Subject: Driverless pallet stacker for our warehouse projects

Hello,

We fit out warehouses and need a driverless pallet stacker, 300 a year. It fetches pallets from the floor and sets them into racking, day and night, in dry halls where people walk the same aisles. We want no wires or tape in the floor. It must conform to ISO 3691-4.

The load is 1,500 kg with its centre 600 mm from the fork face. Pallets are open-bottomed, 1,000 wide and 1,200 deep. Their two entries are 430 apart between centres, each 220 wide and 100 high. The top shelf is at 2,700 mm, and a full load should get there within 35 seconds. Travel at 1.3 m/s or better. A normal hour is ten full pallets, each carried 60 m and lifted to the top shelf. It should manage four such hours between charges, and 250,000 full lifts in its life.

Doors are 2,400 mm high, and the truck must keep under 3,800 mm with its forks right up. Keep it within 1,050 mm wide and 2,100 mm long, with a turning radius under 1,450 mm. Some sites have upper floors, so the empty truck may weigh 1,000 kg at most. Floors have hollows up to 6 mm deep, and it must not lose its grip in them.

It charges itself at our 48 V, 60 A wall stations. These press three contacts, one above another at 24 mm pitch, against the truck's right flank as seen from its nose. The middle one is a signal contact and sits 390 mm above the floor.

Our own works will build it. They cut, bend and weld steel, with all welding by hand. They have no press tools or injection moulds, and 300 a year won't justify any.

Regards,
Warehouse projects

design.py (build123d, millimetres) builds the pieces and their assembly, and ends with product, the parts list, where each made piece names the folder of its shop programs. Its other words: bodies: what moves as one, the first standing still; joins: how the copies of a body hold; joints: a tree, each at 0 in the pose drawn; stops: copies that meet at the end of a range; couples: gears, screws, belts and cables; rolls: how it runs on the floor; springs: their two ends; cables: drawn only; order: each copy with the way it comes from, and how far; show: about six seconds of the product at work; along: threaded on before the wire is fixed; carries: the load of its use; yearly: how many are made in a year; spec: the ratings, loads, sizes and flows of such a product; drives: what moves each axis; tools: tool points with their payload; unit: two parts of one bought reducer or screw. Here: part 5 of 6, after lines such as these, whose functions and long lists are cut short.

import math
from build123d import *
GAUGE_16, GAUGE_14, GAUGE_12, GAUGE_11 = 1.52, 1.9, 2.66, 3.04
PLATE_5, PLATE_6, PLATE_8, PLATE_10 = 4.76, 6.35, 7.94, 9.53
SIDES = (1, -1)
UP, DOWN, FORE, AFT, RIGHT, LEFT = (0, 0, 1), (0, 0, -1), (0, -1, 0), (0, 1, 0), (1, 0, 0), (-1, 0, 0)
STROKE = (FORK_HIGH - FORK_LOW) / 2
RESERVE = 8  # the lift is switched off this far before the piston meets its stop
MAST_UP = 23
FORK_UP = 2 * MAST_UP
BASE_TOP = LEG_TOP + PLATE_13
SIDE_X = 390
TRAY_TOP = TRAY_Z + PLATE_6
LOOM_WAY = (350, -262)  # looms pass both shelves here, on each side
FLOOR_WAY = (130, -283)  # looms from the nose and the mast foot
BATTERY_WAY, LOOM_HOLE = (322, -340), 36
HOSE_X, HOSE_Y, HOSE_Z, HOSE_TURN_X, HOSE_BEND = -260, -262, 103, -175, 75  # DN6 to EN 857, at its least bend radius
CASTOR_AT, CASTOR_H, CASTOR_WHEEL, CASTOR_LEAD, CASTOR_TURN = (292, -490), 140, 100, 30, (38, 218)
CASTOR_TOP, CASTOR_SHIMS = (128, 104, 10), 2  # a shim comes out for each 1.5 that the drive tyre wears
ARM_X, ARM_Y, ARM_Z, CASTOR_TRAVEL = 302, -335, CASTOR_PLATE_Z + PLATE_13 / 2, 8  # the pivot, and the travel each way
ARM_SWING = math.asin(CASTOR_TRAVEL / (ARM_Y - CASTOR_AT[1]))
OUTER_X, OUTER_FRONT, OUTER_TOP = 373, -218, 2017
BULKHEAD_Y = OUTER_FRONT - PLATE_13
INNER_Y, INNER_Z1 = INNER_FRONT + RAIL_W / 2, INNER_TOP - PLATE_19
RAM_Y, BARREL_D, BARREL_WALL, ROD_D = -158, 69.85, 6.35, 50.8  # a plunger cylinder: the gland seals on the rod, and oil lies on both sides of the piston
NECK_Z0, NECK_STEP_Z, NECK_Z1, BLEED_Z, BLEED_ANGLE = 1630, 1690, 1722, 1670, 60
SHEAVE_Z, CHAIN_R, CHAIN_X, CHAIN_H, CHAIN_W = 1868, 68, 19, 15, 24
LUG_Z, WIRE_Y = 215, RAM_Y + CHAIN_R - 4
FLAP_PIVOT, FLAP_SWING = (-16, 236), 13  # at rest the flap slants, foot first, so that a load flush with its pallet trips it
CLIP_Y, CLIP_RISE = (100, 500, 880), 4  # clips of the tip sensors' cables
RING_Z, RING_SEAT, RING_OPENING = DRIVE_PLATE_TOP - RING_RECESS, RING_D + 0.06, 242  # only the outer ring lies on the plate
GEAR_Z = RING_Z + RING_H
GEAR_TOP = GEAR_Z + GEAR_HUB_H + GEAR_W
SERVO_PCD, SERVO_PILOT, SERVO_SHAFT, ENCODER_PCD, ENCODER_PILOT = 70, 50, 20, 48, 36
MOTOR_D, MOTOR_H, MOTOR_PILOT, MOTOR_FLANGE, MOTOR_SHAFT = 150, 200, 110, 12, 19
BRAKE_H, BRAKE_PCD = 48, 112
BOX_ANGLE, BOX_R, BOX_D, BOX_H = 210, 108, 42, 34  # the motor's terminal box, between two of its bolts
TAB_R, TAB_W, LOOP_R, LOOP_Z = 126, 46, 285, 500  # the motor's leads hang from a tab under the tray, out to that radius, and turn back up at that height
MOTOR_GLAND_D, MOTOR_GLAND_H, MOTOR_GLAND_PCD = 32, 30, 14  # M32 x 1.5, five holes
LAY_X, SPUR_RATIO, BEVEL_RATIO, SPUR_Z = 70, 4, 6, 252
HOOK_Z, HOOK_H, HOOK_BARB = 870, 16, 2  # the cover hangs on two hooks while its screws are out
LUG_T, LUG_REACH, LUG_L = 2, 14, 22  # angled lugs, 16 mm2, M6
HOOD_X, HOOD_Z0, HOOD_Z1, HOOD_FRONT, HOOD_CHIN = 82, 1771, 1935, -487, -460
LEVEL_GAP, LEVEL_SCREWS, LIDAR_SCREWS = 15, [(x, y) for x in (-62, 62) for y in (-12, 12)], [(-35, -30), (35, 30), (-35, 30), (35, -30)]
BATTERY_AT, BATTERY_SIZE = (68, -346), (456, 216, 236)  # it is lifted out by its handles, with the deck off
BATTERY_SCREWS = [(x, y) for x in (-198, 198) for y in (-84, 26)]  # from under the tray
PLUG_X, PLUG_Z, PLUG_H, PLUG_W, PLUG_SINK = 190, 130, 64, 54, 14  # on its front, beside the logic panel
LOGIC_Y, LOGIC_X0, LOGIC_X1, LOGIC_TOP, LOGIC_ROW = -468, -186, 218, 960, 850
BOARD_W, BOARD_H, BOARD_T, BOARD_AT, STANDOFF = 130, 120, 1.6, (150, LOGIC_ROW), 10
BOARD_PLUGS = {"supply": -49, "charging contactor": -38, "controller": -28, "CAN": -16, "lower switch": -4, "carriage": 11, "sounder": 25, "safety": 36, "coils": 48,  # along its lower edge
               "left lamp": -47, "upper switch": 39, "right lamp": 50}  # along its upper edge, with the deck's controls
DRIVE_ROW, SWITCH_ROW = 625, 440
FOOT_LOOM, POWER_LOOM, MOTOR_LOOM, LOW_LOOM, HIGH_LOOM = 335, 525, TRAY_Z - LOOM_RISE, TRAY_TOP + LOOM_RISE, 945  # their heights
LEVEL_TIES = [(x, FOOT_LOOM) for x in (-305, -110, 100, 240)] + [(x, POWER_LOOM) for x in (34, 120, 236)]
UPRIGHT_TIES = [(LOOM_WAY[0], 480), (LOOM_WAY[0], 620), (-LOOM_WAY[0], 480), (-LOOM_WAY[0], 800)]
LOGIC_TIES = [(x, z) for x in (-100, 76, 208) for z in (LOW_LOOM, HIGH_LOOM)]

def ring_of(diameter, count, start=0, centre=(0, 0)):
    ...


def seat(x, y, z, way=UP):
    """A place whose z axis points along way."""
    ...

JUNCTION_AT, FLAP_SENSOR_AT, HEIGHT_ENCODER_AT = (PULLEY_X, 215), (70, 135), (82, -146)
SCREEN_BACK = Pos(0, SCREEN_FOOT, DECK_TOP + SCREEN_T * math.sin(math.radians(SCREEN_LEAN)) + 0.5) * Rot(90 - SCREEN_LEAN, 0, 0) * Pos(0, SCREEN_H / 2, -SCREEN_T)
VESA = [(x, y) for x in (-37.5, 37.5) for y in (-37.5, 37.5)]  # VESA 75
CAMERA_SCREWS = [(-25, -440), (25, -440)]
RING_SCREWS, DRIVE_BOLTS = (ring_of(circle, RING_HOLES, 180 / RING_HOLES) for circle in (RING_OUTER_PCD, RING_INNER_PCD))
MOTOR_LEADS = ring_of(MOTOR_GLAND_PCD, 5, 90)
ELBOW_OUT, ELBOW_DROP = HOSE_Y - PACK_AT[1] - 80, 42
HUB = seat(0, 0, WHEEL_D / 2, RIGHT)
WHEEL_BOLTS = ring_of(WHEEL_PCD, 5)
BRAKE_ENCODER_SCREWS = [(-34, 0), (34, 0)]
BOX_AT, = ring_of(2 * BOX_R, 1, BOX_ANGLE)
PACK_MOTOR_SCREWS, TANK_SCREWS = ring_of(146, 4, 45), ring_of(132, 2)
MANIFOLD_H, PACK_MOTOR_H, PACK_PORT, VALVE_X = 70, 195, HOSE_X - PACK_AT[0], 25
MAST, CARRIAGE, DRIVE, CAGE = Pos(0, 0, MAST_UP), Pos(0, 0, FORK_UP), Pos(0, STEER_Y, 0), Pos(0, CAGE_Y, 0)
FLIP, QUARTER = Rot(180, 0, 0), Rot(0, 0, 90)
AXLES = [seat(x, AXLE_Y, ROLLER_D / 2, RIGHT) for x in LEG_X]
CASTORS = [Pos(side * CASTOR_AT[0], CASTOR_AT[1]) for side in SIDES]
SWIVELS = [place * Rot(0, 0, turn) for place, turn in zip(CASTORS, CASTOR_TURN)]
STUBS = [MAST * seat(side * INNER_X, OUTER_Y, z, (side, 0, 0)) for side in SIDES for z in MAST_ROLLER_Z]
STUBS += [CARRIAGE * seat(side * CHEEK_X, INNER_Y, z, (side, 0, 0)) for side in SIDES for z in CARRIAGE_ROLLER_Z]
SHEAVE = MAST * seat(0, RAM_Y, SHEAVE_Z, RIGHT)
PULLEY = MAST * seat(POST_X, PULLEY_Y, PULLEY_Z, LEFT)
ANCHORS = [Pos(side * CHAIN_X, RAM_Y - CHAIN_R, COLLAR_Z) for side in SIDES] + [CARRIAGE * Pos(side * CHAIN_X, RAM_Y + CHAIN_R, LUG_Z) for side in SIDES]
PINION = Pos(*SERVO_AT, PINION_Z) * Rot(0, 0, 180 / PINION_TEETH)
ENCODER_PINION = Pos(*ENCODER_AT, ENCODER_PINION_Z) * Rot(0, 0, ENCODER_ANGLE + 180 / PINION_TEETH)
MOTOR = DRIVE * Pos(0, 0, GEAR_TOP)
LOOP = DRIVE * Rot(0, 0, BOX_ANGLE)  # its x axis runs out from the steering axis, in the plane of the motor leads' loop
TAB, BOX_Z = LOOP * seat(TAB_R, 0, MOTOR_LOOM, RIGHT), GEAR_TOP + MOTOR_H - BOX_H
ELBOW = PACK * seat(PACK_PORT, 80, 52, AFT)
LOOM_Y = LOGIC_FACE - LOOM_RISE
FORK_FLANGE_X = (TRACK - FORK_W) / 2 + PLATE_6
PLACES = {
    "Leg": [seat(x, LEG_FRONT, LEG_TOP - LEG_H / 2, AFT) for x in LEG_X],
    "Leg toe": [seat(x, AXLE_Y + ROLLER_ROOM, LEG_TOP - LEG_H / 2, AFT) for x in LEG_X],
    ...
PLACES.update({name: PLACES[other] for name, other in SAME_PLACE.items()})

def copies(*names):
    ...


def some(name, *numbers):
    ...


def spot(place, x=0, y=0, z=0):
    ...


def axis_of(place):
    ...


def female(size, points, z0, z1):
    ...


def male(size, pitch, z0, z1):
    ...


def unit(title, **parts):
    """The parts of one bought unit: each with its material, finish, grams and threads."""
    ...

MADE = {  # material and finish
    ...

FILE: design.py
    "Cage roof": ("aluminium 6061-T6", "#2a2b2c anodised"), "Levelling plate": ("aluminium 6061-T6", "#2f8f46 paint"),
    "Castor boss": ("structural steel S355", "#3a3b3d paint"), "Castor bracket": ("structural steel S355", "#3a3b3d paint"), "Castor spring": ("spring steel", "blackened steel"),
    "Castor stop": ("mild steel S235", "zinc steel"), "Spring cap": ("structural steel S355", "zinc steel"), "Drive plate": ("structural steel S355", "blackened steel"),
    "Cylinder neck": ("structural steel S355", "#3a3b3d paint"),
    "Cover hook": ("steel DC01", "#555657 paint"), "Deck spacer": ("mild steel S235", "#3a3b3d paint"),
    "Hood rim": ("mild steel S235", "#161617 paint"), "Slot cover": ("mild steel S235", "#454647 paint"), "Pilot strip": ("copper", "nickel"),
    "Fork lid": ("structural steel S355", "#555657 paint"), "Stop ring": ("steel C45", "steel"), "Cable tab": ("mild steel S235", "#3a3b3d paint"),
    "Heel doubler": ("structural steel S355", "#555657 paint"),
}
STANDARD = {
    "Lid screw": "ISO7380 M5x35", "Scanner screw": "ISO4762 M4x12", "Strap screw": "ISO7380 M5x10", "Cable keeper": "ISO4017 M6x45",
    "Castor screw": "ISO4017 M10x25", "Tie screw": "ISO4762 M8x40", "Tie washer": "DIN7349 M8", "Wheel guard screw": "ISO7380 M5x10", "Cable gland": "GLAND M16",
    "Frame nut": "CLINCH M5", "Deck nut": "CLINCH M5", "Logic nut": "CLINCH M4", "Lamp nut": "CLINCH M4", "Levelling nut": "ISO4032 M5",
    "Sheave pin screw": "ISO4762 M6x16", "Anchor lock nut": "ISO4032 M12", "Anchor nut": "ISO4032 M12", "Gland screw": "ISO4762 M6x25",
    "Piston screw": "ISO4762 M12x40", "Rod screw": "ISO4762 M12x40", "Spring screw": "ISO4762 M8x45", "Spring stud": "STUD M6x12", "Spring nut": "ISO4032 M6",
    "Tip sensor screw": "ISO10642 M4x12", "Tip screw": "ISO10642 M4x12", "Slewing screw": "ISO4762 M10x40", "Wheel bolt": "ISO4762 M10x25",
    "Drive bolt": "ISO4762 M10x90", "Brake screw": "ISO4762 M6x60", "Traction encoder screw": "ISO4762 M4x10", "Servo post screw": "ISO4762 M8x110",
    "Servo screw": "ISO4762 M6x20", "Pinion screw": "ISO4762 M6x16", "Steering encoder screw": "ISO4762 M4x16", "Encoder shaft screw": "ISO4762 M4x10",
    "Pack screw": "ISO4762 M6x20", "Tank screw": "ISO4762 M5x20", "Pack motor screw": "ISO4762 M6x20", "Battery screw": "ISO4762 M8x16",
    "Logic panel screw": "ISO4762 M6x10", "Board standoff": "STANDOFF M3x10", "Board screw": "ISO4762 M3x6", "Power unit screw": "ISO4762 M5x12",
    "Logic unit screw": "ISO4762 M4x10", "Switch screw": "ISO4762 M4x8", "Carriage unit screw": "ISO4762 M4x10", "Height encoder screw": "ISO4762 M5x12",
    "Cover screw": "ISO7380 M5x8", "Corner screw": "ISO7380 M5x10", "Panel stud": "STUD M5x16", "Panel nut": "ISO7040 M5", "Mast cover screw": "ISO7380 M5x8",
    "Lamp screw": "ISO7380 M4x16", "Charging plate screw": "ISO7380 M5x16", "Block screw": "ISO4762 M4x16", "Contact screw": "ISO4762 M6x20",
    "Contact washer": "ISO7089 M6", "Block washer": "ISO7089 M4", "Screen screw": "ISO7380 M4x10", "Stand screw": "ISO7380 M5x16", "Deck screw": "ISO10642 M5x30",
    "Bracket screw": "ISO4762 M6x16", "Camera screw": "ISO10642 M4x12", "Cage screw": "ISO4762 M6x35", "Post screw": "ISO4762 M6x16", "Roof screw": "ISO10642 M5x16",
    "Levelling screw": "ISO4017 M5x35", "Lidar screw": "ISO4762 M4x16", "Castor stop screw": "ISO4762 M8x25", "Spring cap screw": "ISO4762 M8x25",
    "Drive pad": "DIN7349 M12", "Drive plate screw": "ISO4762 M12x45", "Servo post washer": "DIN7349 M8", "Socket screw": "ISO7380 M4x8", "Pilot screw": "ISO4762 M4x16",
    "Foot screw": "ISO10642 M8x70", "Lug screw": "ISO4762 M6x22", "Sounder screw": "ISO4762 M4x10",
}
BUTTON_THREAD = male(22, 1.5, 0, -14)
BOUGHT = {
    **unit("polyurethane load roller 75 x 90, 980 kg", Roller_hub=("cast iron", "cast iron", 850), Roller_tread=("polyurethane", "#3a3a3a plastic", 175)),
    **unit("ball bearing 6204-2RS, 20 x 47 x 14", Roller_bearing_inner=("bearing steel", "steel", 40), Roller_bearing_outer=("bearing steel", "steel", 66)),
    **unit("ball bearing 6307-2RS, 35 x 80 x 21", Sheave_bearing_inner=("bearing steel", "steel", 170), Sheave_bearing_outer=("bearing steel", "steel", 290)),
    **unit("sealed mast roller bearing 35 x 82 x 28, cylindrical rollers, static 45 kN", Mast_roller_inner=("bearing steel", "steel", 245), Mast_roller=("bearing steel", "steel", 610)),
    **unit("twin-wheel AGV swivel castor 100, polyurethane, 400 kg, holes 105 x 80", Castor_top=("steel", "zinc steel", 1150),
           Castor_fork=("steel", "blackened steel", 1150), Castor_wheels=("polyurethane on iron", "#2b2b2b plastic", 1500)),
    **unit("upright drive gearbox 24:1, helical and spiral bevel, 500 N m", Gearbox_case=("cast iron", "#30353b paint", 15500, female(10, DRIVE_BOLTS, RING_Z, RING_Z - 20)),
           Gearbox_input=("steel", "steel", 330), Gearbox_layshaft=("steel", "steel", 1550), Gearbox_hub=("steel", "steel", 3300, female(10, WHEEL_BOLTS, 8, 24))),
    **unit("polyurethane drive wheel 230 x 75, 5 holes on 80", Wheel_centre=("cast iron", "cast iron", 4400), Wheel_tyre=("polyurethane", "#2b2b2b plastic", 1150)),
    **unit("bolted crossed roller bearing 160 x 295 x 35, 12 plain holes on 184 and on 270, static 173 kN",
           Slewing_ring_outer=("bearing steel", "ground steel", 6550), Slewing_ring_inner=("bearing steel", "ground steel", 4850)),
    **unit("traction motor 48 V 1.5 kW, 3000 rpm, 4.8 N m, 14 N m peak", Traction_motor=("steel and copper", "black paint", 12500, female(6, ring_of(BRAKE_PCD, 3, 90), MOTOR_H, MOTOR_H - 16)
                                                                                     + female(MOTOR_GLAND_D, [BOX_AT], MOTOR_H - BOX_H, MOTOR_H - BOX_H + 12)),
           Traction_rotor=("steel", "steel", 4500)),
    **unit("spring-applied brake 16 N m, 24 V 30 W, bore 19, with hand release", Brake=("steel", "zinc steel", 2350, female(4, BRAKE_ENCODER_SCREWS, BRAKE_H, BRAKE_H - 10)), Brake_disc=("steel", "black linings", 255)),
    **unit("hollow-shaft sin/cos safety encoder, PL d, 1024 lines", Traction_encoder=("aluminium", "black plastic", 150)),
    **unit("servo motor 48 V 400 W with encoder and planetary gearbox 35:1, 40 N m", Steering_servo=("steel and aluminium", "black paint", 3700, female(6, ring_of(SERVO_PCD, 4, 45), 0, 14)),
           Servo_shaft=("steel", "steel", 420, female(6, [(0, 0)], 0.5, 17))),
    **unit("multi-turn absolute encoder 58 mm, CANopen Safety, 24 V, with keyed and tapped shaft 10", Steering_encoder=("aluminium", "aluminium", 260, female(4, ring_of(ENCODER_PCD, 3), 0, 9)),
           Encoder_shaft=("stainless steel", "steel", 70, female(4, [(0, 0)], 0, 11))),
    **unit("power pack manifold with 2.1 ml gear pump, check and 200 bar relief valves, and normally closed proportional lowering and 24 V 20 W blocking valves in series, with manual lowering",
           Pack_manifold=("aluminium", "aluminium", 5600, female(6, PACK_MOTOR_SCREWS, MANIFOLD_H, MANIFOLD_H - 14)
                          + [{"male": False, "d": 16, "pitch": 1.5, "from": [PACK_PORT, 80, 52], "to": [PACK_PORT, 66, 52]}])),
    **unit("power pack oil tank 5 l with breather, filled", Pack_tank=("HDPE with oil", "white plastic", 5200, female(5, TANK_SCREWS, 0, -12))),
    **unit("power pack pump motor 48 V 3 kW", Pack_motor=("steel and copper", "black paint", 11500)),
    **unit("lithium iron phosphate battery 48 V 70 Ah with management, protection, thermistors and key-switched output", Battery=("steel case", "#24405e paint", 42000, female(8, BATTERY_SCREWS, 0, 14))),
    **unit("pump motor drive 48 V 150 A, logic supply input, CAN, valve output, safe torque off", Pump_drive=("aluminium", "black anodised aluminium", 1400)),
    **unit("traction motor drive 48 V 120 A peak, logic supply input, CAN, brake output, safe torque off", Traction_drive=("aluminium", "black anodised aluminium", 1400)),
    **unit("steering servo drive 48 V 30 A peak, logic supply input, CAN, safe torque off", Steering_drive=("aluminium", "black anodised aluminium", 550)),
    **unit("DC converter 48 V to 24 V, 300 W, fused", Converter=("aluminium", "aluminium", 600)),
    **unit("DC contactor 200 A, coil 24 V, with mirror contact", Contactor=("plastic and copper", "black plastic", 480)),
    **unit("precharge relay 80 V, coil 24 V, with 33 ohm 50 W resistor", Precharge_unit=("aluminium", "aluminium", 140)),
    **unit("five-way fuse holder 80 V, with fuses of 125, 30, 30, 10 and 5 A", Fuse_holder=("plastic and copper", "#8c2a1e plastic", 400)),
    **unit("terminal post block 250 A", Return_post=("plastic and copper", "black plastic", 220)),
    **unit("vehicle controller 24 V 25 W with gyroscope, recorder, CAN, Ethernet and Wi-Fi", Controller=("aluminium", "aluminium", 1300)),
    **unit("programmable safety controller 24 V 6 W, PL e, with speed monitor, 8.2 k edge input, scanner field switching and eight safe outputs of 2 A", Safety_controller=("plastic", "yellow plastic", 420)),
    **unit("sounder 24 V 2 W", Sounder=("plastic", "black plastic", 80)),
    **unit("sensor junction box, 4 x M12", Junction_box=("plastic", "black plastic", 130)),
    **unit("inductive sensor 24 V, range 20", Flap_sensor=("plastic", "#d9a514 plastic", 130)),
    **unit("photoelectric switch 24 V, background suppression at 80", Mast_switch=("plastic", "black plastic", 25)),
    **unit("draw-wire encoder 3 m, 24 V, CANopen Safety", Height_encoder=("aluminium", "aluminium", 520)),
    **unit("safety laser scanner 24 V 4 W, type 3, PL d, 3 m, 270 degrees, switched protective and warning fields", Scanner=("aluminium", "black paint", 480)),
    **unit("infrared fork tip sensor 24 V", Tip_sensor=("plastic", "black plastic", 45, female(4, [(-26, 0), (26, 0)], 0, -10))),
    **unit("self-adhesive Wi-Fi antenna", Antenna=("plastic", "black plastic", 20)),
    **unit("navigation lidar 24 V 10 W", Lidar=("aluminium", "#202123 paint", 620, female(4, LIDAR_SCREWS, 0, 9)), Lidar_window=("PC", "#d8141c plastic", 160), Lidar_cap=("aluminium", "#202123 paint", 50)),
    **unit("depth camera 24 V 5 W", Camera=("aluminium", "black paint", 380, female(4, CAMERA_SCREWS, HOOD_Z1 - GAUGE_14 - PLATE_6, HOOD_Z1 - GAUGE_14 - PLATE_6 - 10)), Camera_glass=("glass", "#8f9193 plastic", 10)),
    **unit("LED signal bar 24 V 5 W", Lamp=("PC", "#cfd0d2 plastic", 210)),
    **unit("touch screen display 10.1 inch, 24 V 12 W, VESA 75", Screen=("ABS", "#303133 plastic", 1050, female(4, VESA, 0, 9)), Screen_glass=("glass", "#4c5063 plastic", 120)),
    **unit("short-body emergency stop switch, 22 mm, mushroom head, twist release, 2 NC", Stop_button=("PA6", "black plastic", 40, BUTTON_THREAD), Stop_head=("PA6", "#d3222a plastic", 14)),
    **unit("push button 22 mm, 1 NO", Push_button=("stainless steel", "stainless steel", 45, BUTTON_THREAD), Button_cap=("PC", "#d8d8d8 plastic", 5)),
    **unit("push button 22 mm, blue, 2 NO", Reset_button=("stainless steel", "stainless steel", 45, BUTTON_THREAD), Reset_cap=("PC", "#2450d0 plastic", 5)),
    **unit("selector switch 22 mm, 2 positions, 2 poles", Selector=("stainless steel", "stainless steel", 45, BUTTON_THREAD), Selector_knob=("PA6", "#4a4a4a plastic", 5)),
    **unit("key switch 22 mm, 2 positions, 2 poles", Key_switch=("stainless steel", "stainless steel", 55, BUTTON_THREAD), Key=("nickel silver", "nickel", 8)),
    **unit("panel nut M22 x 1.5", Button_nut=("brass", "nickel", 9, [{"male": False, "d": 22, "pitch": 1.5, "from": [0, 0, 0], "to": [0, 0, 5]}])),
    **unit("self-adhesive safety edge 28 x 22, two wires, 8.2 k end resistor", Bumper=("rubber EPDM", "black rubber", 600)),
    **unit("conductive earthing strap", Earth_strap=("rubber", "grey rubber", 5)),
    **unit("anchor bolt M12, class 10.9, for leaf chain LH1044", Chain_anchor=("steel", "blackened steel", 130, male(12, 1.75, -22, 40))),
    **unit("hose fitting with burst valve, taper stud M16 x 1.5 that seals in its thread", Hose_fitting=("steel", "zinc steel", 90, male(16, 1.5, 0, -14))),
    **unit("hose elbow 90 degrees, DN6, adjustable stud M16 x 1.5", Hose_elbow=("steel", "zinc steel", 130, male(16, 1.5, 0, -12))),
    **unit("bleed screw M6, taper thread that seals", Bleed_screw=("steel", "zinc steel", 4, male(6, 1, 0, -8))),
    **unit("rod seal with back-up ring, 250 bar, 50.8 x 60.3, for a room 8 long", Rod_seal=("rubber NBR", "black rubber", 7)),
    **unit("O-ring 64 x 3.5, NBR 90", Gland_ring=("rubber NBR", "black rubber", 3)),
    **unit("bronze plain bush 50.8 x 63.5 x 22, with oil grooves", Rod_bush=("bronze", "bronze", 220)),
    **unit("guide strip 15 x 1.55, bronze-filled PTFE, cut to length", Guide_strip=("PTFE", "#6b5a3a plastic", 12)),
    **unit("spring pin ISO 8752 3 x 40", Axle_pin=("spring steel", "blackened steel", 1.5)),
    **unit("flanged dry bush 20 x 23 x 21.5, PTFE on steel", Castor_bush=("steel and PTFE", "bronze", 20)),
    **unit("clevis pin 20 x 85, hardened, with circlip groove", Castor_pin=("steel", "zinc steel", 235)),
    **unit("shaft circlip DIN 471 20 x 1.2", Castor_circlip=("spring steel", "blackened steel", 1.3)),
    **unit("sprung cable support grip for 6 mm, with eye screw M5 and tension spring 1.6 x 12, free length 135, 0.85 N/mm",
           Spring_eye=("steel", "zinc steel", 10, male(5, 0.8, 0, -10)), Cable_spring=("stainless steel", "stainless steel", 38), Cable_grip=("stainless steel", "stainless steel", 15)),
    **unit("eye screw M4 x 8", Cage_eye=("steel", "zinc steel", 5, male(4, 0.7, 0, -8))),
    **unit("spacer washer 5.3 x 18 x 3", Post_washer=("brass", "brass", 6)),
    **unit("self-adhesive screw cover cap 26", Screw_cap=("ABS", "#e9e9ea plastic", 2)),
    **unit("battery connector plug 175 A, 2 poles, keyed, with handle", Battery_plug=("PC", "#2450d0 plastic", 260)),
    **unit("panel socket 2 poles 30 A and 2 pilot contacts, touch-proof, with screw cap", Charging_socket=("PA6", "black plastic", 70)),
    **unit("rod wiper 50.8 x 60.3 x 7, press-in", Wiper=("rubber NBR", "black rubber", 9)),
    **unit("shaft circlip DIN 471 35 x 1.5", Roller_circlip=("spring steel", "blackened steel", 5)),
    **unit("shaft circlip DIN 471 12 x 1", Pulley_circlip=("spring steel", "blackened steel", 1)),
    **unit("shoulder screw ISO 7379 8 x 10, M6", Flap_pivot=("steel", "blackened steel", 12, male(6, 1, 0, -11))),
    **unit("parallel key DIN 6885 B 6 x 6 x 22", Pinion_key=("steel", "steel", 6)),
    **unit("parallel key DIN 6885 B 3 x 3 x 10", Encoder_key=("steel", "steel", 0.7)),
    **unit("shaft end washer 4.3 x 16 x 1.5", Encoder_washer=("steel", "zinc steel", 2)),
    **unit("angled copper tube lug 90 degrees, 16 mm2, M6", Cable_lug=("copper", "tin", 10)),
    **unit("cable gland M32 x 1.5 with an insert for five leads of 6 to 7", Motor_gland=("PA6", "grey plastic", 32, male(MOTOR_GLAND_D, 1.5, 0, -11))),
    **unit("gland lock nut M32 x 1.5", Gland_nut=("PA6", "grey plastic", 4, female(MOTOR_GLAND_D, [(0, 0)], 0, 5))),
    **unit("releasable cable tie 4.8 on a fir-tree stand-off clip, for a 6.5 hole", Loom_tie=("PA6", "black plastic", 2)),
    **unit("releasable cable tie 4.8 on a self-adhesive stand-off", Wall_tie=("PA6", "black plastic", 3)),
    **unit("shaft end washer 6.4 x 26 x 2", Pinion_washer=("steel", "zinc steel", 8)),
    **unit("push-in cable grommet 12 x 18 x 6", Grommet=("rubber EPDM", "black rubber", 2)),
    **unit("push-in cable grommet 12 x 18 x 13", Long_grommet=("rubber EPDM", "black rubber", 3)),
    **unit("push-in cable grommet 30 x 36 x 6", Tray_grommet=("rubber EPDM", "black rubber", 5)),
    **unit("push-in cable grommet 30 x 36 x 13", Shelf_grommet=("rubber EPDM", "black rubber", 8)),
    **unit("self-adhesive cable clip 4 to 5", Cable_clip=("PA6", "black plastic", 1)),
    **unit("shim ring 10 x 22 x 1", Pad_shim=("steel", "steel", 2)),
    **unit("wide washer ISO 7093, 13 x 37 x 3", Rod_washer=("steel", "zinc steel", 22)),
    **unit("copper spacer sleeve 6.4 x 10 x 11", Contact_sleeve=("copper", "copper", 5)),
    **unit("spacer sleeve 8.4 x 14 x 35", Spring_guide=("aluminium", "aluminium", 9)),
    **unit("spacer sleeve 5.3 x 10 x 25", Lid_spacer=("aluminium", "aluminium", 4)),
}
BOUGHT["Roller circlip"]["flexible"] = BOUGHT["Pulley circlip"]["flexible"] = BOUGHT["Castor circlip"]["flexible"] = BOUGHT["Guide strip"]["flexible"] = True

BODIES = {
    "chassis": [],
    "steering": copies("Slewing ring inner", "Gearbox case", "Steering gear", "Traction motor", "Drive bolt", "Brake", "Brake screw", "Traction encoder", "Traction encoder screw") + some("Motor gland", 2),
    "drive wheel": copies("Gearbox hub", "Wheel centre", "Wheel tyre", "Wheel bolt"),
    "layshaft": copies("Gearbox layshaft"),
    "traction rotor": copies("Traction rotor", "Gearbox input", "Brake disc"),
    "steering pinion": copies("Servo shaft", "Steering pinion", "Pinion key", "Pinion washer", "Pinion screw"),
    "encoder pinion": copies("Encoder shaft", "Encoder pinion", "Encoder key", "Encoder washer", "Encoder shaft screw"),
    "inner mast": copies("Inner rail right", "Inner rail left", "Mast crossmember", "Mast top", "Yoke cheek", "Yoke foot", "Cable post", "Pulley pin", "Pulley circlip", "Sheave pin",
                         "Sheave pin screw", "Sheave sleeve", "Sheave ring", "Sheave bearing inner", "Piston", "Guide strip", "Piston rod", "Cable keeper", "Piston screw", "Rod washer", "Rod screw")
    + [c for name in ("Roller stub", "Mast roller inner", "Roller circlip", "Pad shim", "Thrust pad") for c in some(name, 1, 2, 3, 4)],
    "carriage": copies("Carriage plate", "Carriage cheek", "Chain lug", "Fork", "Fork lid", "Fork rib", "Heel doubler", "Fork shank", "Backrest", "Heel plate", "Flap pivot", "Flap spring", "Spring guide", "Spring screw",
                       "Tip guard", "Tip sensor", "Tip sensor screw", "Tip screw", "Junction box", "Flap sensor", "Carriage unit screw") + copies("Cable clip")[2:] + some("Long grommet", 3)
    + [c for name in ("Roller stub", "Mast roller inner", "Roller circlip", "Pad shim", "Thrust pad") for c in some(name, 5, 6, 7, 8)]
    + [c for name in ("Chain anchor", "Anchor nut", "Anchor lock nut") for c in some(name, 3, 4)],
    "pallet flap": copies("Pallet flap", "Spring stud", "Spring nut"),
    "sheave": copies("Sheave", "Sheave bearing outer"),
    "cable pulley": copies("Cable pulley"),
    **{f"mast roller {k}": some("Mast roller", k) for k in range(1, 9)},
    **{f"load roller {k}": some("Roller hub", k) + some("Roller tread", k) + some("Roller bearing outer", 2 * k - 1, 2 * k) for k in (1, 2)},
    **{f"castor arm {k}": [c for name, each in (("Castor plate", 1), ("Castor boss", 1), ("Castor bush", 2), ("Castor shim", CASTOR_SHIMS), ("Castor top", 1), ("Castor screw", 4))
                           for c in copies(name)[each * (k - 1):each * k]] for k in (1, 2)},
    **{f"castor {k}": some("Castor fork", k) for k in (1, 2)},
    **{f"castor wheel {k}": some("Castor wheels", k) for k in (1, 2)},
}


def hinge(name, base, place, moves=None, **more):
    return {"name": name, "type": "hinge", "on": base, "moves": moves or name, "at": spot(place), "axis": axis_of(place), **more}


ARM_RANGE = [-math.degrees(ARM_SWING), math.degrees(ARM_SWING)]
LIFT_RANGE = [-MAST_UP, STROKE + RESERVE - MAST_UP]

JOINTS = [
    hinge("steer", "chassis", DRIVE * Pos(0, 0, GEAR_Z), "steering", range=[-90, 90]),  # the controller keeps it, from the absolute encoder
    hinge("traction", "steering", DRIVE * HUB, "drive wheel"),
    {"name": "mast lift", "type": "slide", "on": "chassis", "moves": "inner mast", "at": [0, RAM_Y, NECK_Z1], "axis": UP, "range": LIFT_RANGE},
    {"name": "fork lift", "type": "slide", "on": "inner mast", "moves": "carriage", "at": [0, INNER_Y, 330], "axis": UP, "range": LIFT_RANGE},
    hinge("layshaft", "steering", DRIVE * Pos(LAY_X, 0, SPUR_Z)),
    hinge("traction rotor", "steering", MOTOR),
    hinge("steering pinion", "chassis", PINION),
    hinge("encoder pinion", "chassis", ENCODER_PINION),
    hinge("pallet flap", "carriage", CARRIAGE * seat(0, *FLAP_PIVOT, LEFT), range=[0, FLAP_SWING]),
    hinge("sheave", "inner mast", SHEAVE),
    hinge("cable pulley", "inner mast", PULLEY),
    *[hinge(f"mast roller {k + 1}", "inner mast" if k < 4 else "carriage", place) for k, place in enumerate(STUBS)],
    *[hinge(f"load roller {k + 1}", "chassis", place) for k, place in enumerate(AXLES)],
    # the floor holds each castor's arm against its spring; it drops into a hollow, or when the truck is jacked up
    *[hinge(f"castor arm {k + 1}", "chassis", seat(side * ARM_X, ARM_Y, ARM_Z, LEFT), range=ARM_RANGE, holds_by="load") for k, side in enumerate(SIDES)],
    *[hinge(f"castor {k + 1}", f"castor arm {k + 1}", place * Pos(0, 0, CASTOR_H - 13)) for k, place in enumerate(CASTORS)],
    *[hinge(f"castor wheel {k + 1}", f"castor {k + 1}", place) for k, place in enumerate(PLACES["Castor wheels"])],
]


def join(kind, first, *others):
    return [[first, other, kind] for group in others for other in ([group] if isinstance(group, str) else group)]


ON_BULKHEAD = range(1, len(LEVEL_TIES + UPRIGHT_TIES) + 1)  # the loom ties, by their numbers
ON_LOGIC = range(ON_BULKHEAD.stop, ON_BULKHEAD.stop + len(LOGIC_TIES))
ON_TRAY, UNDER_TRAY = ON_LOGIC.stop, ON_LOGIC.stop + 1

# The welds are MAG fillet and butt welds; the hood's seams are TIG. The barrel has a full-wall butt weld to its foot, and a fillet of 6 to its neck.
# A roller stub has a fillet of 4 round its shoulder, and its groove is welded full from behind and ground flush; its journal is shielded meanwhile.
# Legs and forks are welded in jigs that are set from one gauge.
# Socket screws are class 12.9. Screws and nuts on the drive unit, wheels, cylinder, mast and carriage are set with thread locker.
JOINS = [
    *[j for k in (1, 2) for cheek in some("Leg cheek", 2 * k - 1, 2 * k) for j in join("weld", cheek, f"Leg-{k}", f"Leg toe-{k}")],
    *join("weld", "Base plate-1", copies("Leg", "Foot beam", "Bulkhead", "Web", "Outer rail right", "Outer rail left", "Skirt", "Guard wall", "Castor bracket")),
    *join("weld", "Foot beam-1", copies("Leg")),
    *[j for rib in copies("Deck rib") for j in join("weld", rib, "Deck bracket-1", "Control plate-1")],
    *join("weld", "Bulkhead-1", copies("Web", "Outer rail right", "Outer rail left", "Drive shelf", "Battery tray")),
    *[j for k in (1, 2) for j in join("weld", f"Web-{k}", "Drive shelf-1", f"Slot cover-{k}") + join("weld", f"Castor plate-{k}", f"Castor boss-{k}")],
    *join("weld", "Skirt-1", "Skirt rail-1"), *join("weld", "Front cover-1", copies("Cover hook")), *join("weld", "Deck bracket-1", "Deck spacer-1"),
    *join("weld", "Body frame-1", copies("Drive shelf", "Battery tray")),
    *[j for rib in copies("Head rib") for j in join("weld", rib, copies("Head", "Outer rail right", "Outer rail left"))],
    *join("weld", "Cross tie-1", copies("Outer rail right", "Outer rail left", "Tie strut", "Switch tab")), *join("weld", "Head rib-1", copies("Tie strut")), ["Cable tab-1", "Battery tray-1", "weld"],
    *join("weld", "Inner rail right-1", copies("Mast crossmember", "Mast top"), some("Roller stub", 1, 2)),
    *join("weld", "Inner rail left-1", copies("Mast crossmember", "Mast top"), some("Roller stub", 3, 4)),
    *[j for cheek in copies("Yoke cheek") for j in join("weld", cheek, "Mast top-1", "Yoke foot-1")],
    *join("weld", "Cable post-1", copies("Mast crossmember", "Mast top", "Pulley pin")),
    *join("weld", "Barrel-1", copies("Cylinder foot", "Cylinder neck")),
    *join("weld", "Carriage plate-1", copies("Carriage cheek", "Chain lug", "Fork", "Fork rib", "Heel doubler", "Backrest")),
    *[j for k in (1, 2) for j in join("weld", f"Fork-{k}", f"Fork lid-{k}", f"Fork shank-{k}", some("Fork rib", 2 * k - 1, 2 * k)) + join("weld", f"Fork shank-{k}", some("Fork rib", 2 * k - 1, 2 * k))],
    *[j for k in (1, 2) for n in (2 * k - 1, 2 * k) for j in join("weld", f"Heel doubler-{n}", f"Fork rib-{n}", f"Fork-{k}", f"Fork shank-{k}")],
    *[j for k in (1, 2) for j in join("weld", f"Carriage cheek-{k}", some("Roller stub", 3 + 2 * k, 4 + 2 * k))],
    *join("weld", "Backrest-1", copies("Heel plate")),
    *join("weld", "Hood-1", copies("Hood cheek", "Hood rim")),
    *[[f"Thrust pad-{k}", f"Roller stub-{k}", "press"] for k in range(1, 9)],
    *[j for k in (1, 2) for j in join("press", f"Roller hub-{k}", some("Roller bearing outer", 2 * k - 1, 2 * k))],
    *join("press", "Sheave-1", copies("Sheave bearing outer")),
    *join("press", "Gland-1", copies("Wiper", "Rod seal", "Rod bush")), ["Spring stud-1", "Pallet flap-1", "press"], ["Battery plug-1", "Battery-1", "press"],
    *[j for k in (1, 2) for j in join("press", f"Castor boss-{k}", some("Castor bush", 2 * k - 1, 2 * k))],
    ["Axle pin-1", "Leg cheek-1", "press"], ["Axle pin-2", "Leg cheek-4", "press"], *join("linked", "Cable spring-1", "Spring eye-1", "Cable grip-1"),
    *[j for k, hand in enumerate(("right", "left")) for j in join("press", f"Side panel {hand}-1", copies("Panel stud")[4 * k:4 * k + 4])],
    *join("press", "Mast cover right-1", some("Lamp nut", 1, 2)), *join("press", "Mast cover left-1", some("Lamp nut", 3, 4)),
    *join("press", "Body frame-1", copies("Frame nut")), *join("press", "Screen stand-1", some("Deck nut", 1, 2)), *join("press", "Deck bracket-1", some("Deck nut", 3, 4), "Grommet-1"),
    *join("press", "Head-1", "Grommet-2", "Long grommet-1"), ["Long grommet-2", "Bulkhead-1", "press"], ["Long grommet-3", "Carriage plate-1", "press"],
    *join("press", "Drive shelf-1", copies("Shelf grommet")), *join("press", "Battery tray-1", copies("Tray grommet")),
    *join("press", "Logic panel-1", copies("Board standoff", "Logic nut"), some("Loom tie", *ON_LOGIC)),
    *join("press", "Bulkhead-1", some("Loom tie", *ON_BULKHEAD)), *join("press", "Battery tray-1", some("Loom tie", ON_TRAY, UNDER_TRAY)), *join("glue", "Body frame-1", copies("Wall tie")),
    *join("glue", "Skirt-1", some("Cable clip", 1, 2)), *join("glue", "Fork-1", some("Cable clip", 3, 4, 5)), *join("glue", "Fork-2", some("Cable clip", 6, 7, 8)),
    *join("glue", "Deck-1", copies("Antenna")), ["Screen glass-1", "Screen-1", "glue"], ["Bumper-1", "Skirt-1", "glue"],
    ["Screw cap-1", "Corner panel right-1", "glue"], ["Screw cap-2", "Corner panel left-1", "glue"],
]


# ---- order of assembly
def put(what, way=None, travel=100, path=None):
    step = {"put": [what] if isinstance(what, str) else what}
    return [{**step, "path": path} if path else {**step, "from": list(way), "travel": travel} if way else step]


def fit(name, *numbers, travel=45, back=False, out=()):
    """Screws, nuts and rings go in along their own axes; those that share one go in together. out: the rest of their way out."""
    ways = {}
    for k in numbers or range(1, len(PLACES[name]) + 1):
        ways.setdefault(tuple(-v if back else v for v in axis_of(PLACES[name][k - 1])), []).append(f"{name}-{k}")
    return [step for way, names in ways.items() for step in put(names, way, travel, out and [[travel * v for v in way], *out])]


def aside(name, *steps):
    return [{"group": name, "steps": [step for some_steps in steps for step in some_steps]}]


def rollers(*numbers):
    steps = [s for k in numbers for s in put([f"Mast roller inner-{k}", f"Mast roller-{k}"], axis_of(STUBS[k - 1]), 40)]
    return steps + fit("Roller circlip", *numbers, travel=10) + fit("Pad shim", *numbers, travel=10) + fit("Thrust pad", *numbers, travel=15)


def anchors(*numbers):
    return [s for k in numbers for s in aside(f"anchor {k}", put(f"Chain anchor-{k}"), put(f"Anchor lock nut-{k}", DOWN, 60)) + put(f"@anchor {k}", UP, 50) + fit("Anchor nut", k, travel=25)]


def leg(k):
    return aside(f"leg {k}", put(f"Leg-{k}"), put(f"Leg cheek-{2 * k - 1}", RIGHT), put(f"Leg cheek-{2 * k}", LEFT), put(f"Leg toe-{k}", AFT)) + put(f"@leg {k}", DOWN)


def load_roller(k):
    a, b = 2 * k - 1, 2 * k
    return aside(f"roller {k}", put([f"Roller hub-{k}", f"Roller tread-{k}"]), put([f"Roller bearing inner-{a}", f"Roller bearing outer-{a}"], RIGHT, 30), put(f"Axle sleeve-{k}", LEFT),
                 put([f"Roller bearing inner-{b}", f"Roller bearing outer-{b}"], LEFT, 30)) + put(f"@roller {k}", UP) + put(some("Axle ring", a, b), UP) + put(f"Load axle-{k}", (SIDES[k - 1], 0, 0), 130)


def castor(k):
    """One screw stands over the wheels, and comes in past their side."""
    screws, covered = range(4 * k - 3, 4 * k + 1), (3, 6)[k - 1]
    steps = [s for shim in (2 * k, 2 * k - 1) for s in put(f"Castor shim-{shim}", DOWN, 160)] + put([f"Castor top-{k}", f"Castor fork-{k}", f"Castor wheels-{k}"], DOWN, 160)
    past = [round(v, 1) for v in Plane(SWIVELS[k - 1]).x_dir * 31]
    return steps + fit("Castor screw", *[n for n in screws if n != covered], travel=150) + fit("Castor screw", covered, travel=27, out=[past, [0, 0, -150]])


def castor_arm(k):
    """The arm comes up from below; its pins go in from the drive bay, and its spring from above the shelf."""
    side, pair = SIDES[k - 1], (2 * k - 1, 2 * k)
    steps = aside(f"arm {k}", put(f"Castor plate-{k}"), put(f"Castor boss-{k}", AFT), fit("Castor bush", *pair, travel=30)) + put(f"@arm {k}", DOWN, 200)
    for n in pair[::-1]:
        steps += put(f"Castor pin-{n}", path=[[-300 * side, 0, 0], [0, 0, -250]])
    steps += [s for n in pair for s in fit("Castor circlip", n, travel=22, out=[[0, -100, 0], [0, 0, -200]])]
    away = [[-60 * side, 0, 0], OUT_OF_THE_BAY]
    return (steps + put(f"Castor spring-{k}", path=[[0, 0, 130], *away]) + aside(f"cap {k}", put(f"Spring cap-{k}"), put(f"Castor stop-{k}", DOWN), fit("Castor stop screw", k))
            + put(f"@cap {k}", path=[[0, 0, 130], *away]) + fit("Spring cap screw", *pair, travel=60, out=away))


def fork(k):
    ribs = [aside(f"rib {n}", put(f"Fork rib-{n}"), put(f"Heel doubler-{n}", way)) + put(f"@rib {n}", DOWN, 320) for n, way in ((2 * k - 1, LEFT), (2 * k, RIGHT))]
    return aside(f"fork {k}", put(f"Fork-{k}"), put(f"Fork lid-{k}", UP), *ribs, put(f"Fork shank-{k}", AFT)) + put(f"@fork {k}", AFT, 200)


def fork_tip(k):
    return aside(f"tip {k}", put(f"Tip guard-{k}"), put(f"Tip sensor-{k}", FORE), fit("Tip sensor screw", 2 * k - 1, 2 * k)) + put(f"@tip {k}", AFT, 120)


def flank(k, hand):
    out, studs = (SIDES[k - 1], 0, 0), range(4 * k - 3, 4 * k + 1)
    return (aside(f"{hand} mast cover", put(f"Mast cover {hand}-1"), fit("Lamp nut", 2 * k - 1, 2 * k, travel=10)) + put(f"@{hand} mast cover", FORE, 250)
            + put(f"Corner panel {hand}-1", out, 150) + aside(f"{hand} panel", put(f"Side panel {hand}-1"), fit("Panel stud", *studs, back=True)) + put(f"@{hand} panel", out)
            + fit("Panel nut", *studs[::2], travel=130, out=[OUT_OF_THE_BAY]) + fit("Panel nut", *studs[1::2], travel=60, out=[[0, 0, 400]])
            + put(f"Lamp-{k}", out) + fit("Lamp screw", 2 * k - 1, 2 * k))


def controls(*pairs):
    return [s for body, cap in pairs for k, place in enumerate(PLACES[body], 1) for s in put([f"{body}-{k}", f"{cap}-{k}"], axis_of(place), 60)]


OUT_OF_THE_BAY = [0, -450, 0]
ORDER = [
    # the chassis and the outer mast are welded as one
    *put("Base plate-1"), *leg(1), *leg(2), *put("Foot beam-1", DOWN), *put(copies("Outer rail right", "Outer rail left"), UP), *put("Bulkhead-1", FORE, 500), *put(copies("Web"), FORE, 400),
    *put(copies("Castor bracket"), UP), *put(copies("Slot cover"), FORE), *put("Skirt-1", FORE, 500), *put("Skirt rail-1", UP), *put("Guard wall-1", RIGHT, 120), *put("Guard wall-2", LEFT, 120),
    *put("Drive shelf-1", FORE, 450), *aside("tray", put("Battery tray-1"), put("Cable tab-1", DOWN)), *put("@tray", FORE, 450),
    *aside("frame", put("Body frame-1"), fit("Frame nut", travel=10)), *put("@frame", FORE, 500),
    *aside("tie", put("Cross tie-1"), put("Switch tab-1", DOWN), put(copies("Tie strut"), UP)), *put("@tie", FORE), *put(copies("Head rib"), FORE), *put("Head-1", FORE, 200),
    *fit("Shelf grommet", 1, travel=40, out=[[-80, 0, 0], OUT_OF_THE_BAY]), *fit("Shelf grommet", 2, travel=40, out=[[80, 0, 0], OUT_OF_THE_BAY]),
    *fit("Shelf grommet", 3, 4, travel=40, out=[OUT_OF_THE_BAY]), *fit("Tray grommet", travel=400),
    *[s for k in ON_BULKHEAD for s in fit("Loom tie", k, travel=15, out=[[-spot(PLACES["Loom tie"][k - 1])[0] / 4, 0, 0], OUT_OF_THE_BAY])], *fit("Loom tie", ON_TRAY, travel=400),
    # wheels and low sensors
    *load_roller(1), *load_roller(2), *fit("Axle pin", travel=60),
    *castor_arm(1), *castor_arm(2), *castor(1), *castor(2),
    *put("Scanner-1", path=[[0, 175, 0], [0, 0, -200]]), *fit("Scanner screw", 1, 2, travel=150, out=[OUT_OF_THE_BAY]),
    *put(some("Scanner", 2, 3), UP), *fit("Scanner screw", 3, 4, 5, 6, travel=35), *put(some("Cable clip", 1, 2), AFT, 150),
    *put(copies("Lid spacer"), UP), *put(copies("Guard lid"), UP), *fit("Lid screw"), *put("Bumper-1", FORE, 400), *put("Earth strap-1", DOWN), *fit("Strap screw"),
    *put("Mast switch-1", path=[[0, -150, 0], [0, 0, -250]]), *fit("Switch screw", 1, 2, travel=150, out=[[0, 0, -250]]), *fit("Cable gland", travel=150, out=[[-40, 0, 0], [0, 0, -250]]),
    *fit("Long grommet", 2, travel=150, out=[[0, 0, -250]]), *put("Height encoder-1", AFT, 150), *fit("Height encoder screw"),
    *put(copies("Spring eye", "Cable spring", "Cable grip"), UP),
    # the inner mast takes the cylinder and the carriage, and is lowered into the outer mast
    *aside("mast",
           put("Mast top-1"), put(copies("Yoke cheek"), DOWN), put("Yoke foot-1", DOWN), put(copies("Inner rail right", "Inner rail left"), DOWN), put("Mast crossmember-1", FORE),
           aside("post", put("Cable post-1"), put("Pulley pin-1", LEFT)), put("@post", AFT), fit("Roller stub", 1, 2, 3, 4),
           rollers(1, 2, 3, 4), fit("Cable pulley", travel=25), fit("Pulley circlip", travel=10), fit("Cable keeper", travel=50),
           aside("cylinder", put("Barrel-1"), put("Cylinder foot-1", DOWN), put("Cylinder neck-1", UP),
                 aside("ram", put("Piston-1"), [{"put": ["Guide strip-1"], "in_place": "wound"}], put("Piston rod-1", UP), fit("Piston screw", travel=100)), put("@ram", UP, 1620), put("Stop ring-1", UP, 150),
                 aside("gland", put("Gland-1"), put("Rod seal-1", DOWN, 40), put("Rod bush-1", DOWN, 40), put("Wiper-1", UP, 20), put("Gland ring-1", DOWN, 50)),
                 put("@gland", UP, 150), fit("Gland screw"), fit("Bleed screw"), fit("Hose fitting")),
           put("@cylinder", path=[[0, 0, -60], [0, 300, 0]]), put("Rod washer-1", AFT), fit("Rod screw"),
           aside("sheave", put("Sheave-1"), put(["Sheave bearing inner-1", "Sheave bearing outer-1"], RIGHT, 40), put("Sheave sleeve-1", LEFT), put(["Sheave bearing inner-2", "Sheave bearing outer-2"], LEFT, 40)),
           put("@sheave", AFT, 200), put(copies("Sheave ring"), AFT), put("Sheave pin-1", path=[[-130, 0, 0], [0, 200, 0]]), fit("Sheave pin screw", travel=25),
           aside("carriage", put("Carriage plate-1"), put(copies("Carriage cheek"), FORE), put("Chain lug-1", FORE), fit("Roller stub", 5, 6, 7, 8), fork(1), fork(2),
                 put("Backrest-1", AFT, 1400), put(copies("Heel plate"), AFT), rollers(5, 6, 7, 8), anchors(3, 4),
                 put(copies("Cable clip")[2:], DOWN), fit("Long grommet", 3), put("Junction box-1", FORE), put("Flap sensor-1", AFT), fit("Carriage unit screw", travel=20), fit("Spring guide"), fit("Spring screw", travel=70), put("Flap spring-1", AFT),
                 aside("flap", put("Pallet flap-1"), fit("Spring stud", back=True), fit("Spring nut")), put("@flap", AFT, 200), fit("Flap pivot"), fork_tip(1), fork_tip(2), fit("Tip screw")),
           put("@carriage", DOWN, 500)),
    *put("@mast", UP, 2100), *fit("Foot screw", travel=90),
    # the collar goes over the barrel from the front, and up the neck to the tie
    *aside("collar", put("Cylinder collar-1"), anchors(1, 2)), *put("@collar", path=[[0, 0, -130], [0, -250, 0]]), *fit("Tie washer"), *fit("Tie screw"),
    *put("Mast switch-2", FORE), *fit("Switch screw", 3, 4),
    # power pack and side covers
    *aside("pack", put("Pack manifold-1"), put("Pack tank-1", DOWN), fit("Tank screw"), put("Pack motor-1", UP), fit("Pack motor screw"), fit("Hose elbow")), *put("@pack", UP, 800), *fit("Pack screw", travel=400),
    *put(copies("Wall tie"), UP),
    *flank(1, "right"), *flank(2, "left"), *fit("Mast cover screw"), *fit("Corner screw"), *fit("Screw cap"),
    *aside("charger", put("Charging block-1"), put(copies("Contact strip", "Pilot strip"), RIGHT), fit("Pilot screw"), put(copies("Contact sleeve"), LEFT), fit("Cable lug"), fit("Contact washer"), fit("Contact screw"), fit("Lug screw"),
           put("Charging plate-1", LEFT), fit("Block washer"), fit("Block screw")),
    *put("@charger", RIGHT), *put("Blank plate-1", LEFT), *fit("Charging socket"), *fit("Socket screw"), *fit("Charging plate screw"),
    # power units and the drive
    *put("Pump drive-1", path=[[0, -80, 0], [0, 0, -40], OUT_OF_THE_BAY]),
    *put(copies("Traction drive", "Steering drive", "Converter", "Contactor", "Precharge unit", "Fuse holder", "Return post", "Sounder"), FORE, 450), *fit("Power unit screw", travel=20), *fit("Sounder screw", travel=20),
    *aside("drive plate", put("Drive plate-1"), put(copies("Slewing ring outer", "Slewing ring inner"), UP), fit("Slewing screw"), put(copies("Servo post"), UP)),
    *put(copies("Drive pad"), path=[[0, 0, 30], OUT_OF_THE_BAY]), *put("@drive plate", FORE, 450), *fit("Drive plate screw", travel=50, out=[OUT_OF_THE_BAY]),
    *aside("gearbox", put(copies("Gearbox case", "Gearbox input", "Gearbox layshaft", "Gearbox hub")), put(copies("Wheel centre", "Wheel tyre"), LEFT, 150), fit("Wheel bolt")),
    *put("@gearbox", DOWN, 400), *put("Steering gear-1", path=[[0, 0, 12], OUT_OF_THE_BAY]),
    *aside("motor", put(copies("Traction motor", "Traction rotor")), fit("Motor gland", 2, travel=30)), *put("@motor", path=[[0, 0, 58], OUT_OF_THE_BAY]),
    *fit("Drive bolt", travel=285, out=[OUT_OF_THE_BAY]),
    *put(copies("Brake", "Brake disc"), path=[[0, 0, 65], OUT_OF_THE_BAY]), *fit("Brake screw", travel=75, out=[OUT_OF_THE_BAY]),
    *put("Traction encoder-1", path=[[0, 0, 20], OUT_OF_THE_BAY]), *fit("Traction encoder screw", travel=15),
    *fit("Motor gland", 1, travel=20, out=[OUT_OF_THE_BAY]), *fit("Gland nut", travel=45, out=[OUT_OF_THE_BAY]), *fit("Loom tie", UNDER_TRAY, travel=10, out=[OUT_OF_THE_BAY]),
    *aside("servo", put("Servo plate-1"), put(copies("Steering servo", "Servo shaft"), UP), fit("Servo screw"), put("Pinion key-1", tuple(Plane(PINION).x_dir), 20), put("Steering pinion-1", DOWN),
           fit("Pinion washer"), fit("Pinion screw"), put(copies("Steering encoder", "Encoder shaft"), UP), fit("Steering encoder screw"),
           put("Encoder key-1", tuple(Plane(ENCODER_PINION).x_dir), 10), put("Encoder pinion-1", DOWN), fit("Encoder washer"), fit("Encoder shaft screw")),
    *put("@servo", path=[[0, 0, 60], OUT_OF_THE_BAY]), *fit("Servo post washer", travel=20, out=[[50, 0, 0], OUT_OF_THE_BAY]), *fit("Servo post screw", travel=115, out=[[50, 0, 0], OUT_OF_THE_BAY]),
    *put("Wheel guard-1", path=[[0, 0, 55], [0, -30, 0], [0, 0, 55], OUT_OF_THE_BAY]), *fit("Wheel guard screw", travel=120),
    # the logic panel goes in from the front; the battery is lowered in behind it, and comes out that way with the deck off
    *aside("logic", put("Logic panel-1"), fit("Board standoff", back=True), fit("Logic nut"), put(copies("Controller", "Safety controller"), FORE), fit("Logic unit screw"), put("IO board-1", FORE), fit("Board screw")),
    *put("@logic", FORE, 250), *fit("Logic panel screw", travel=15), *fit("Loom tie", *ON_LOGIC, travel=200),
    *put("Battery-1", path=[[0, 0, 320], OUT_OF_THE_BAY]), *fit("Battery screw", travel=70, out=[OUT_OF_THE_BAY]),
    # deck
    *aside("deck", put("Deck-1"),
           aside("deck frame", put("Deck bracket-1"), put(copies("Deck rib"), DOWN), put("Control plate-1", UP), put("Deck spacer-1", AFT), fit("Deck nut", 3, 4, travel=10), fit("Grommet", 1)), put("@deck frame", DOWN, 150),
           controls(("Stop button", "Stop head"), ("Push button", "Button cap"), ("Reset button", "Reset cap"), ("Selector", "Selector knob"), ("Key switch", "Key")), fit("Button nut"),
           put(copies("Antenna"), DOWN), aside("screen", put("Screen stand-1"), fit("Deck nut", 1, 2, travel=10), put(copies("Screen", "Screen glass"), axis_of(SCREEN_BACK)), fit("Screen screw", travel=15)), put("@screen", UP),
           fit("Stand screw")),
    *put("@deck", path=[[0, -5, 0], [0, 0, 60], OUT_OF_THE_BAY]), *fit("Deck screw", travel=35),
    # sensor head and front cover
    *put("Sensor bracket-1", FORE), *fit("Bracket screw"), *fit("Grommet", 2), *fit("Long grommet", 1), *put(copies("Camera", "Camera glass"), DOWN), *fit("Camera screw"),
    *aside("hood", put("Hood-1"), put("Hood cheek-1", RIGHT), put("Hood cheek-2", LEFT), fit("Hood rim")), *put("@hood", FORE, 250), *put(copies("Cage riser"), UP),
    *aside("cage", put("Cage floor-1"), put(copies("Cage post"), UP), fit("Post screw"), fit("Cage eye")), *put("@cage", UP), *fit("Cage screw"),
    *aside("lidar", put("Levelling plate-1"), put(copies("Lidar", "Lidar window", "Lidar cap"), UP), fit("Lidar screw"),
           fit("Levelling screw"), fit("Levelling nut", 1, 2, 3, 4), fit("Levelling nut", 5, 6, 7, 8)), *put("@lidar", UP, 250),
    *fit("Post washer"), *put("Cage roof-1", UP), *fit("Roof screw"),
    *put("Battery plug-1", FORE, 250),
    *aside("cover", put("Front cover-1"), put(copies("Cover hook"), AFT)), *put("@cover", path=[[0, 0, HOOK_BARB + 0.4], [0, -100, 0]]), *fit("Cover screw"),
]


# ---- cables, hose and chains; leads end where their plugs or lugs sit, and those of one loom share one line
def route(diameter, corners, body="chassis", radius=None):
    """Points along straight runs, with bends of that radius, or of three and a half diameters."""
    corners = [Vector(*c) for c in corners]
    ways = [(b - a).normalized() for a, b in zip(corners, corners[1:])]
    points = [(corners[0], ways[0])]
    for corner, before, after in zip(corners[1:], ways, ways[1:]):
        back = (radius or 3.45 * diameter) * math.tan(math.radians(before.get_angle(after)) / 2)
        points += [(corner - before * back, before), (corner + after * back, after)]
    return [[body, tuple(p), tuple(w)] for p, w in points + [(corners[-1], ways[-1])]]


def lead(diameter, *corners, colour="black", body="chassis", radius=None):
    return {"d": diameter, "finish": f"{colour} rubber", "through": route(diameter, corners, body, radius)}


def over(x, y, z, radius):
    """Half a turn over a wheel of the inner mast, from front to rear."""
    turns = [math.radians(a) for a in range(0, 181, 30)]
    return [["inner mast", (x, y - radius * math.cos(a), z + MAST_UP + radius * math.sin(a)), (0, math.sin(a), math.cos(a))] for a in turns]


def to_logic(x, z, y=LOOM_Y):
    """From the loom along the logic panel's foot up into a unit's underside."""
    return [(x, LOOM_Y, LOW_LOOM), (x, y, z)]


def trunk(x, z, y=LOOM_Y, shift=0):
    """Up through the battery tray on the right, and round to the logic panel."""
    return [(LOOM_WAY[0] + shift, LOOM_WAY[1], LOW_LOOM), (LOOM_WAY[0] + shift, LOOM_Y, LOW_LOOM), *to_logic(x, z, y)]


def round_the_battery(side_x, x, z, y=LOOM_Y):
    """Forward along a side wall, along the logic panel's top, and down into a unit."""
    return [(side_x, LOOM_Y, HIGH_LOOM), (x, LOOM_Y, HIGH_LOOM), (x, y, z)]


def up_the_left(shift, y, x):
    return [(shift - LOOM_WAY[0], y, HIGH_LOOM), *round_the_battery(shift - LOOM_WAY[0], x, SAFETY_TOP)]


def from_above(x, z, y=-490):
    return [(x, y, 988), (x, y, z)]


def from_mast_cover(side, y, *end):
    return [(side * 378, y, 988), (side * 378, -255, 988), (side * LOOM_WAY[0], -305, HIGH_LOOM), *round_the_battery(side * LOOM_WAY[0], *end)]


def down_the_mast(y, *end):
    """From inside the head, down behind the right mast cover."""
    return [(335, -256, 1940), (378, -226, 1940), (378, y, 1940), *from_mast_cover(1, y, *end)]


def plug(name, z=None):
    return BOARD_AT[0] + BOARD_PLUGS[name], z or BOARD_FOOT, BOARD_Y


def motor_lead(diameter, colour, hole, *start):
    """Out through the gland in the tab, down and back in a free loop of 550, and up into the terminal box; it bends to no less than R65 at full lock."""
    (u, v), mouth = MOTOR_LEADS[hole], TAB_R + PLATE_5 + MOTOR_GLAND_H
    upper, lower = LOOP_R - mouth, (LOOP_R - BOX_R) / 2
    arcs = [(mouth, MOTOR_LOOM - upper, upper, a) for a in (45, 0)] + [(BOX_R + lower, LOOP_Z, lower, -a) for a in (0, 45, 90)]
    loop = [LOOP * Pos(r, u, z) * Rot(0, -a, 0) * Pos(radius + v, 0) * FLIP for r, z, radius, a in arcs]
    return {"d": diameter, "finish": f"{colour} rubber", "through": route(diameter, [*start, spot(LOOP, mouth, u, MOTOR_LOOM + v)]) + [["chassis", spot(p), axis_of(p)] for p in loop]
            + [["steering", spot(LOOP, BOX_R - v, u, z), UP] for z in (BOX_Z - MOTOR_GLAND_H, BOX_Z + 11)]}


def from_drive(hole, x):
    u, v = MOTOR_LEADS[hole]
    return hole, (x, BULKHEAD_Y - 58, 672), (x, -320, 672), spot(LOOP, -50, u, MOTOR_LOOM + v)


PLUS, MINUS, SIGNAL = -252, -270, -262  # depths of the three layers of leads in front of the bulkhead
DRIVES_FOOT, DRIVES_TOP, CONTROLLER_FOOT, CONTROLLER_TOP, SAFETY_FOOT, SAFETY_TOP = DRIVE_ROW - 55, DRIVE_ROW + 55, LOGIC_ROW - 65, LOGIC_ROW + 65, LOGIC_ROW - 45, LOGIC_ROW + 45
BOARD_Y, BOARD_FOOT, BOARD_TOP = LOGIC_Y - STANDOFF - BOARD_T - 7, BOARD_AT[1] - BOARD_H / 2 + 6, BOARD_AT[1] + BOARD_H / 2 - 6
TERMINAL_Z, BATTERY_TOP, VALVE_TOP = TRAY_TOP + PLUG_Z - PLUG_H / 2, TRAY_TOP + BATTERY_SIZE[2], TRAY_TOP + 55
ALONG_SHELF = [(*FLOOR_WAY, FOOT_LOOM), (200, SIGNAL, FOOT_LOOM), (*LOOM_WAY, FOOT_LOOM)]
JUNCTION_Z, BRAKE_Z = JUNCTION_AT[1] + FORK_UP, GEAR_TOP + MOTOR_H + BRAKE_H / 2
MINUS_LUG, PLUS_LUG = (spot(place, x=-LUG_REACH, z=LUG_L) for place in PLACES["Cable lug"])
SKIRT_CABLE_X, FORK_CABLE_X = SIDE_X - PLATE_5 - CLIP_RISE, FORK_FLANGE_X + CLIP_RISE
SCANNER_CABLE_X = OUTER_X + 3.5  # a side scanner's lead makes its bend in to the rail's back, then runs out to its clip

# Rail 48 V: the key switch, left on the deck, turns the battery's output on, and the battery's plug isolates it. Through the 125 A fuse and the main contactor it feeds the
#   pump drive (75 A) and the traction drive (35 A, 100 A peak) on 16 mm2, and through a 30 A fuse the steering drive (10 A, 30 A peak) on 4 mm2. All return to the return post.
#   The precharge unit, behind the 5 A fuse, bridges the main contactor with 33 ohm (1.6 A at most). At each start and reset the safety controller checks by the contactor's
#   mirror contact that it is open, precharges for 2 s, and closes it only when the drives report nine tenths of the battery's voltage.
#   The same fuse feeds the drives' logic supply inputs (0.3 A, 0.75 mm2), which power only their logic and the motors' encoders: these stay on while the main contactor is open.
#   The charging strips (60 A) reach the battery through a second contactor and the 125 A fuse, and are dead until that closes; the pilot strip goes to the controller.
#   The hand charger's socket (25 A, 4 mm2) has its own 30 A way in the fuse holder, passes both contactors by, and so wakes a flat battery. Its plug bridges two pilot contacts,
#   and the safety controller then keeps the main contactor open and the brake on.
# Rail 24 V, 12 A: the converter, behind the 10 A fuse, supplies the I/O board (6.7 A; 10 A fuse). There each branch has a plug-in blade fuse: controller with screen, lidar and
#   camera (2.2 A; 5 A), safety controller with scanners and encoders (1 A; 2 A), the coils that it switches (2.4 A; 5 A), lamps, sounder and charging contactor (0.8 A; 2 A),
#   and, with 2 A each, the carriage's sensors, the deck's and the mast's switches, and the board's own logic.
# Traction motor (three cores of 10 mm2) and its encoder: traction drive. Brake: safety controller. These five are robot leads for 7.5 diameters of bend and 360 degrees of twist
#   a metre, gripped by a gland at each end of their loop. Steering servo: steering drive.
# Pump motor and proportional lowering valve: pump drive. Blocking valve: safety controller. Battery management and drives (CAN), lidar, camera, screen and antennas: controller.
# Stop buttons (two channels each), bumper (8.2 k input), scanners, reset, steering encoder, height encoder and the traction encoder (looped through its drive, green lead):
#   safety controller. From speed, direction, wheel angle and fork height it picks the scanners' fields (2.0 m ahead at full speed, the pallet's full width behind with the forks at 300 or more, narrow ones for docking at 0.3 m/s),
#   allows only 0.3 m/s with raised forks or forks first, and only 1.5 m at a time forks first with the forks below 300. With the forks above 500 and the wheel more than 5 degrees from straight,
#   it turns off the torque of the traction and steering drives and drops the brake. It lets the mast move by itself only while the fields are clear. On its lead to the controller it passes on the encoders
#   and the warning fields, which slow the truck. On a protective field its safe outputs turn the torque of all three drives off, and drop the brake and the blocking valve,
#   until the field is clear; a stop button or the bumper also drops the main contactor, and waits for the reset button.
# Deck controls, mast switches, lamps, sounder, charging contactor and the carriage's junction box (flap sensor, two tip sensors): I/O board. Each lead there has a label that names its socket.
CABLES = [
    *[{"d": CHAIN_H, "finish": "blackened steel", "through": [["chassis", spot(ANCHORS[k], z=75), UP], *over(side * CHAIN_X, RAM_Y, SHEAVE_Z, CHAIN_R + 0.2), ["carriage", spot(ANCHORS[k + 2], z=75), DOWN]]}
      for k, side in enumerate(SIDES)],
    lead(13, spot(PLACES["Hose fitting"][0], z=34), (HOSE_TURN_X, RAM_Y, HOSE_Z), (HOSE_X, HOSE_Y, HOSE_Z), spot(ELBOW, y=ELBOW_DROP, z=ELBOW_OUT), radius=HOSE_BEND),
    {"d": 1, "finish": "steel", "through": [["chassis", (HEIGHT_ENCODER_AT[0], WIRE_Y, BASE_TOP + 62), UP], ["carriage", (HEIGHT_ENCODER_AT[0], WIRE_Y, LUG_Z + FORK_UP), UP]]},
    # 48 V: battery, fuses, main contactor, precharge and drives
    lead(8, (248, -490, TERMINAL_Z), (248, -490, 777), (BATTERY_WAY[0], -490, 777), (BATTERY_WAY[0], -332, 777), (BATTERY_WAY[0], -332, POWER_LOOM), (290, PLUS, POWER_LOOM),
         (178, PLUS, POWER_LOOM), (178, PLUS, 480), colour="red"),
    lead(8, (170, MINUS, 400), (170, MINUS, 365), (80, MINUS, 365), (80, MINUS, 410), colour="red"),
    lead(8, (80, PLUS, 470), (80, PLUS, DRIVES_FOOT), colour="red"),
    lead(8, (64, PLUS, 470), (64, PLUS, POWER_LOOM), (-110, PLUS, POWER_LOOM), (-110, PLUS, DRIVES_FOOT), colour="red"),
    lead(5, (108, PLUS, 460), (133, PLUS, 460), colour="red"), lead(5, (142, PLUS, 480), (142, PLUS, DRIVES_FOOT), colour="red"),
    lead(4, (214, SIGNAL, 480), (214, SIGNAL, POWER_LOOM + 8), (259, SIGNAL, POWER_LOOM + 8), (259, SIGNAL, DRIVES_FOOT), colour="red"),
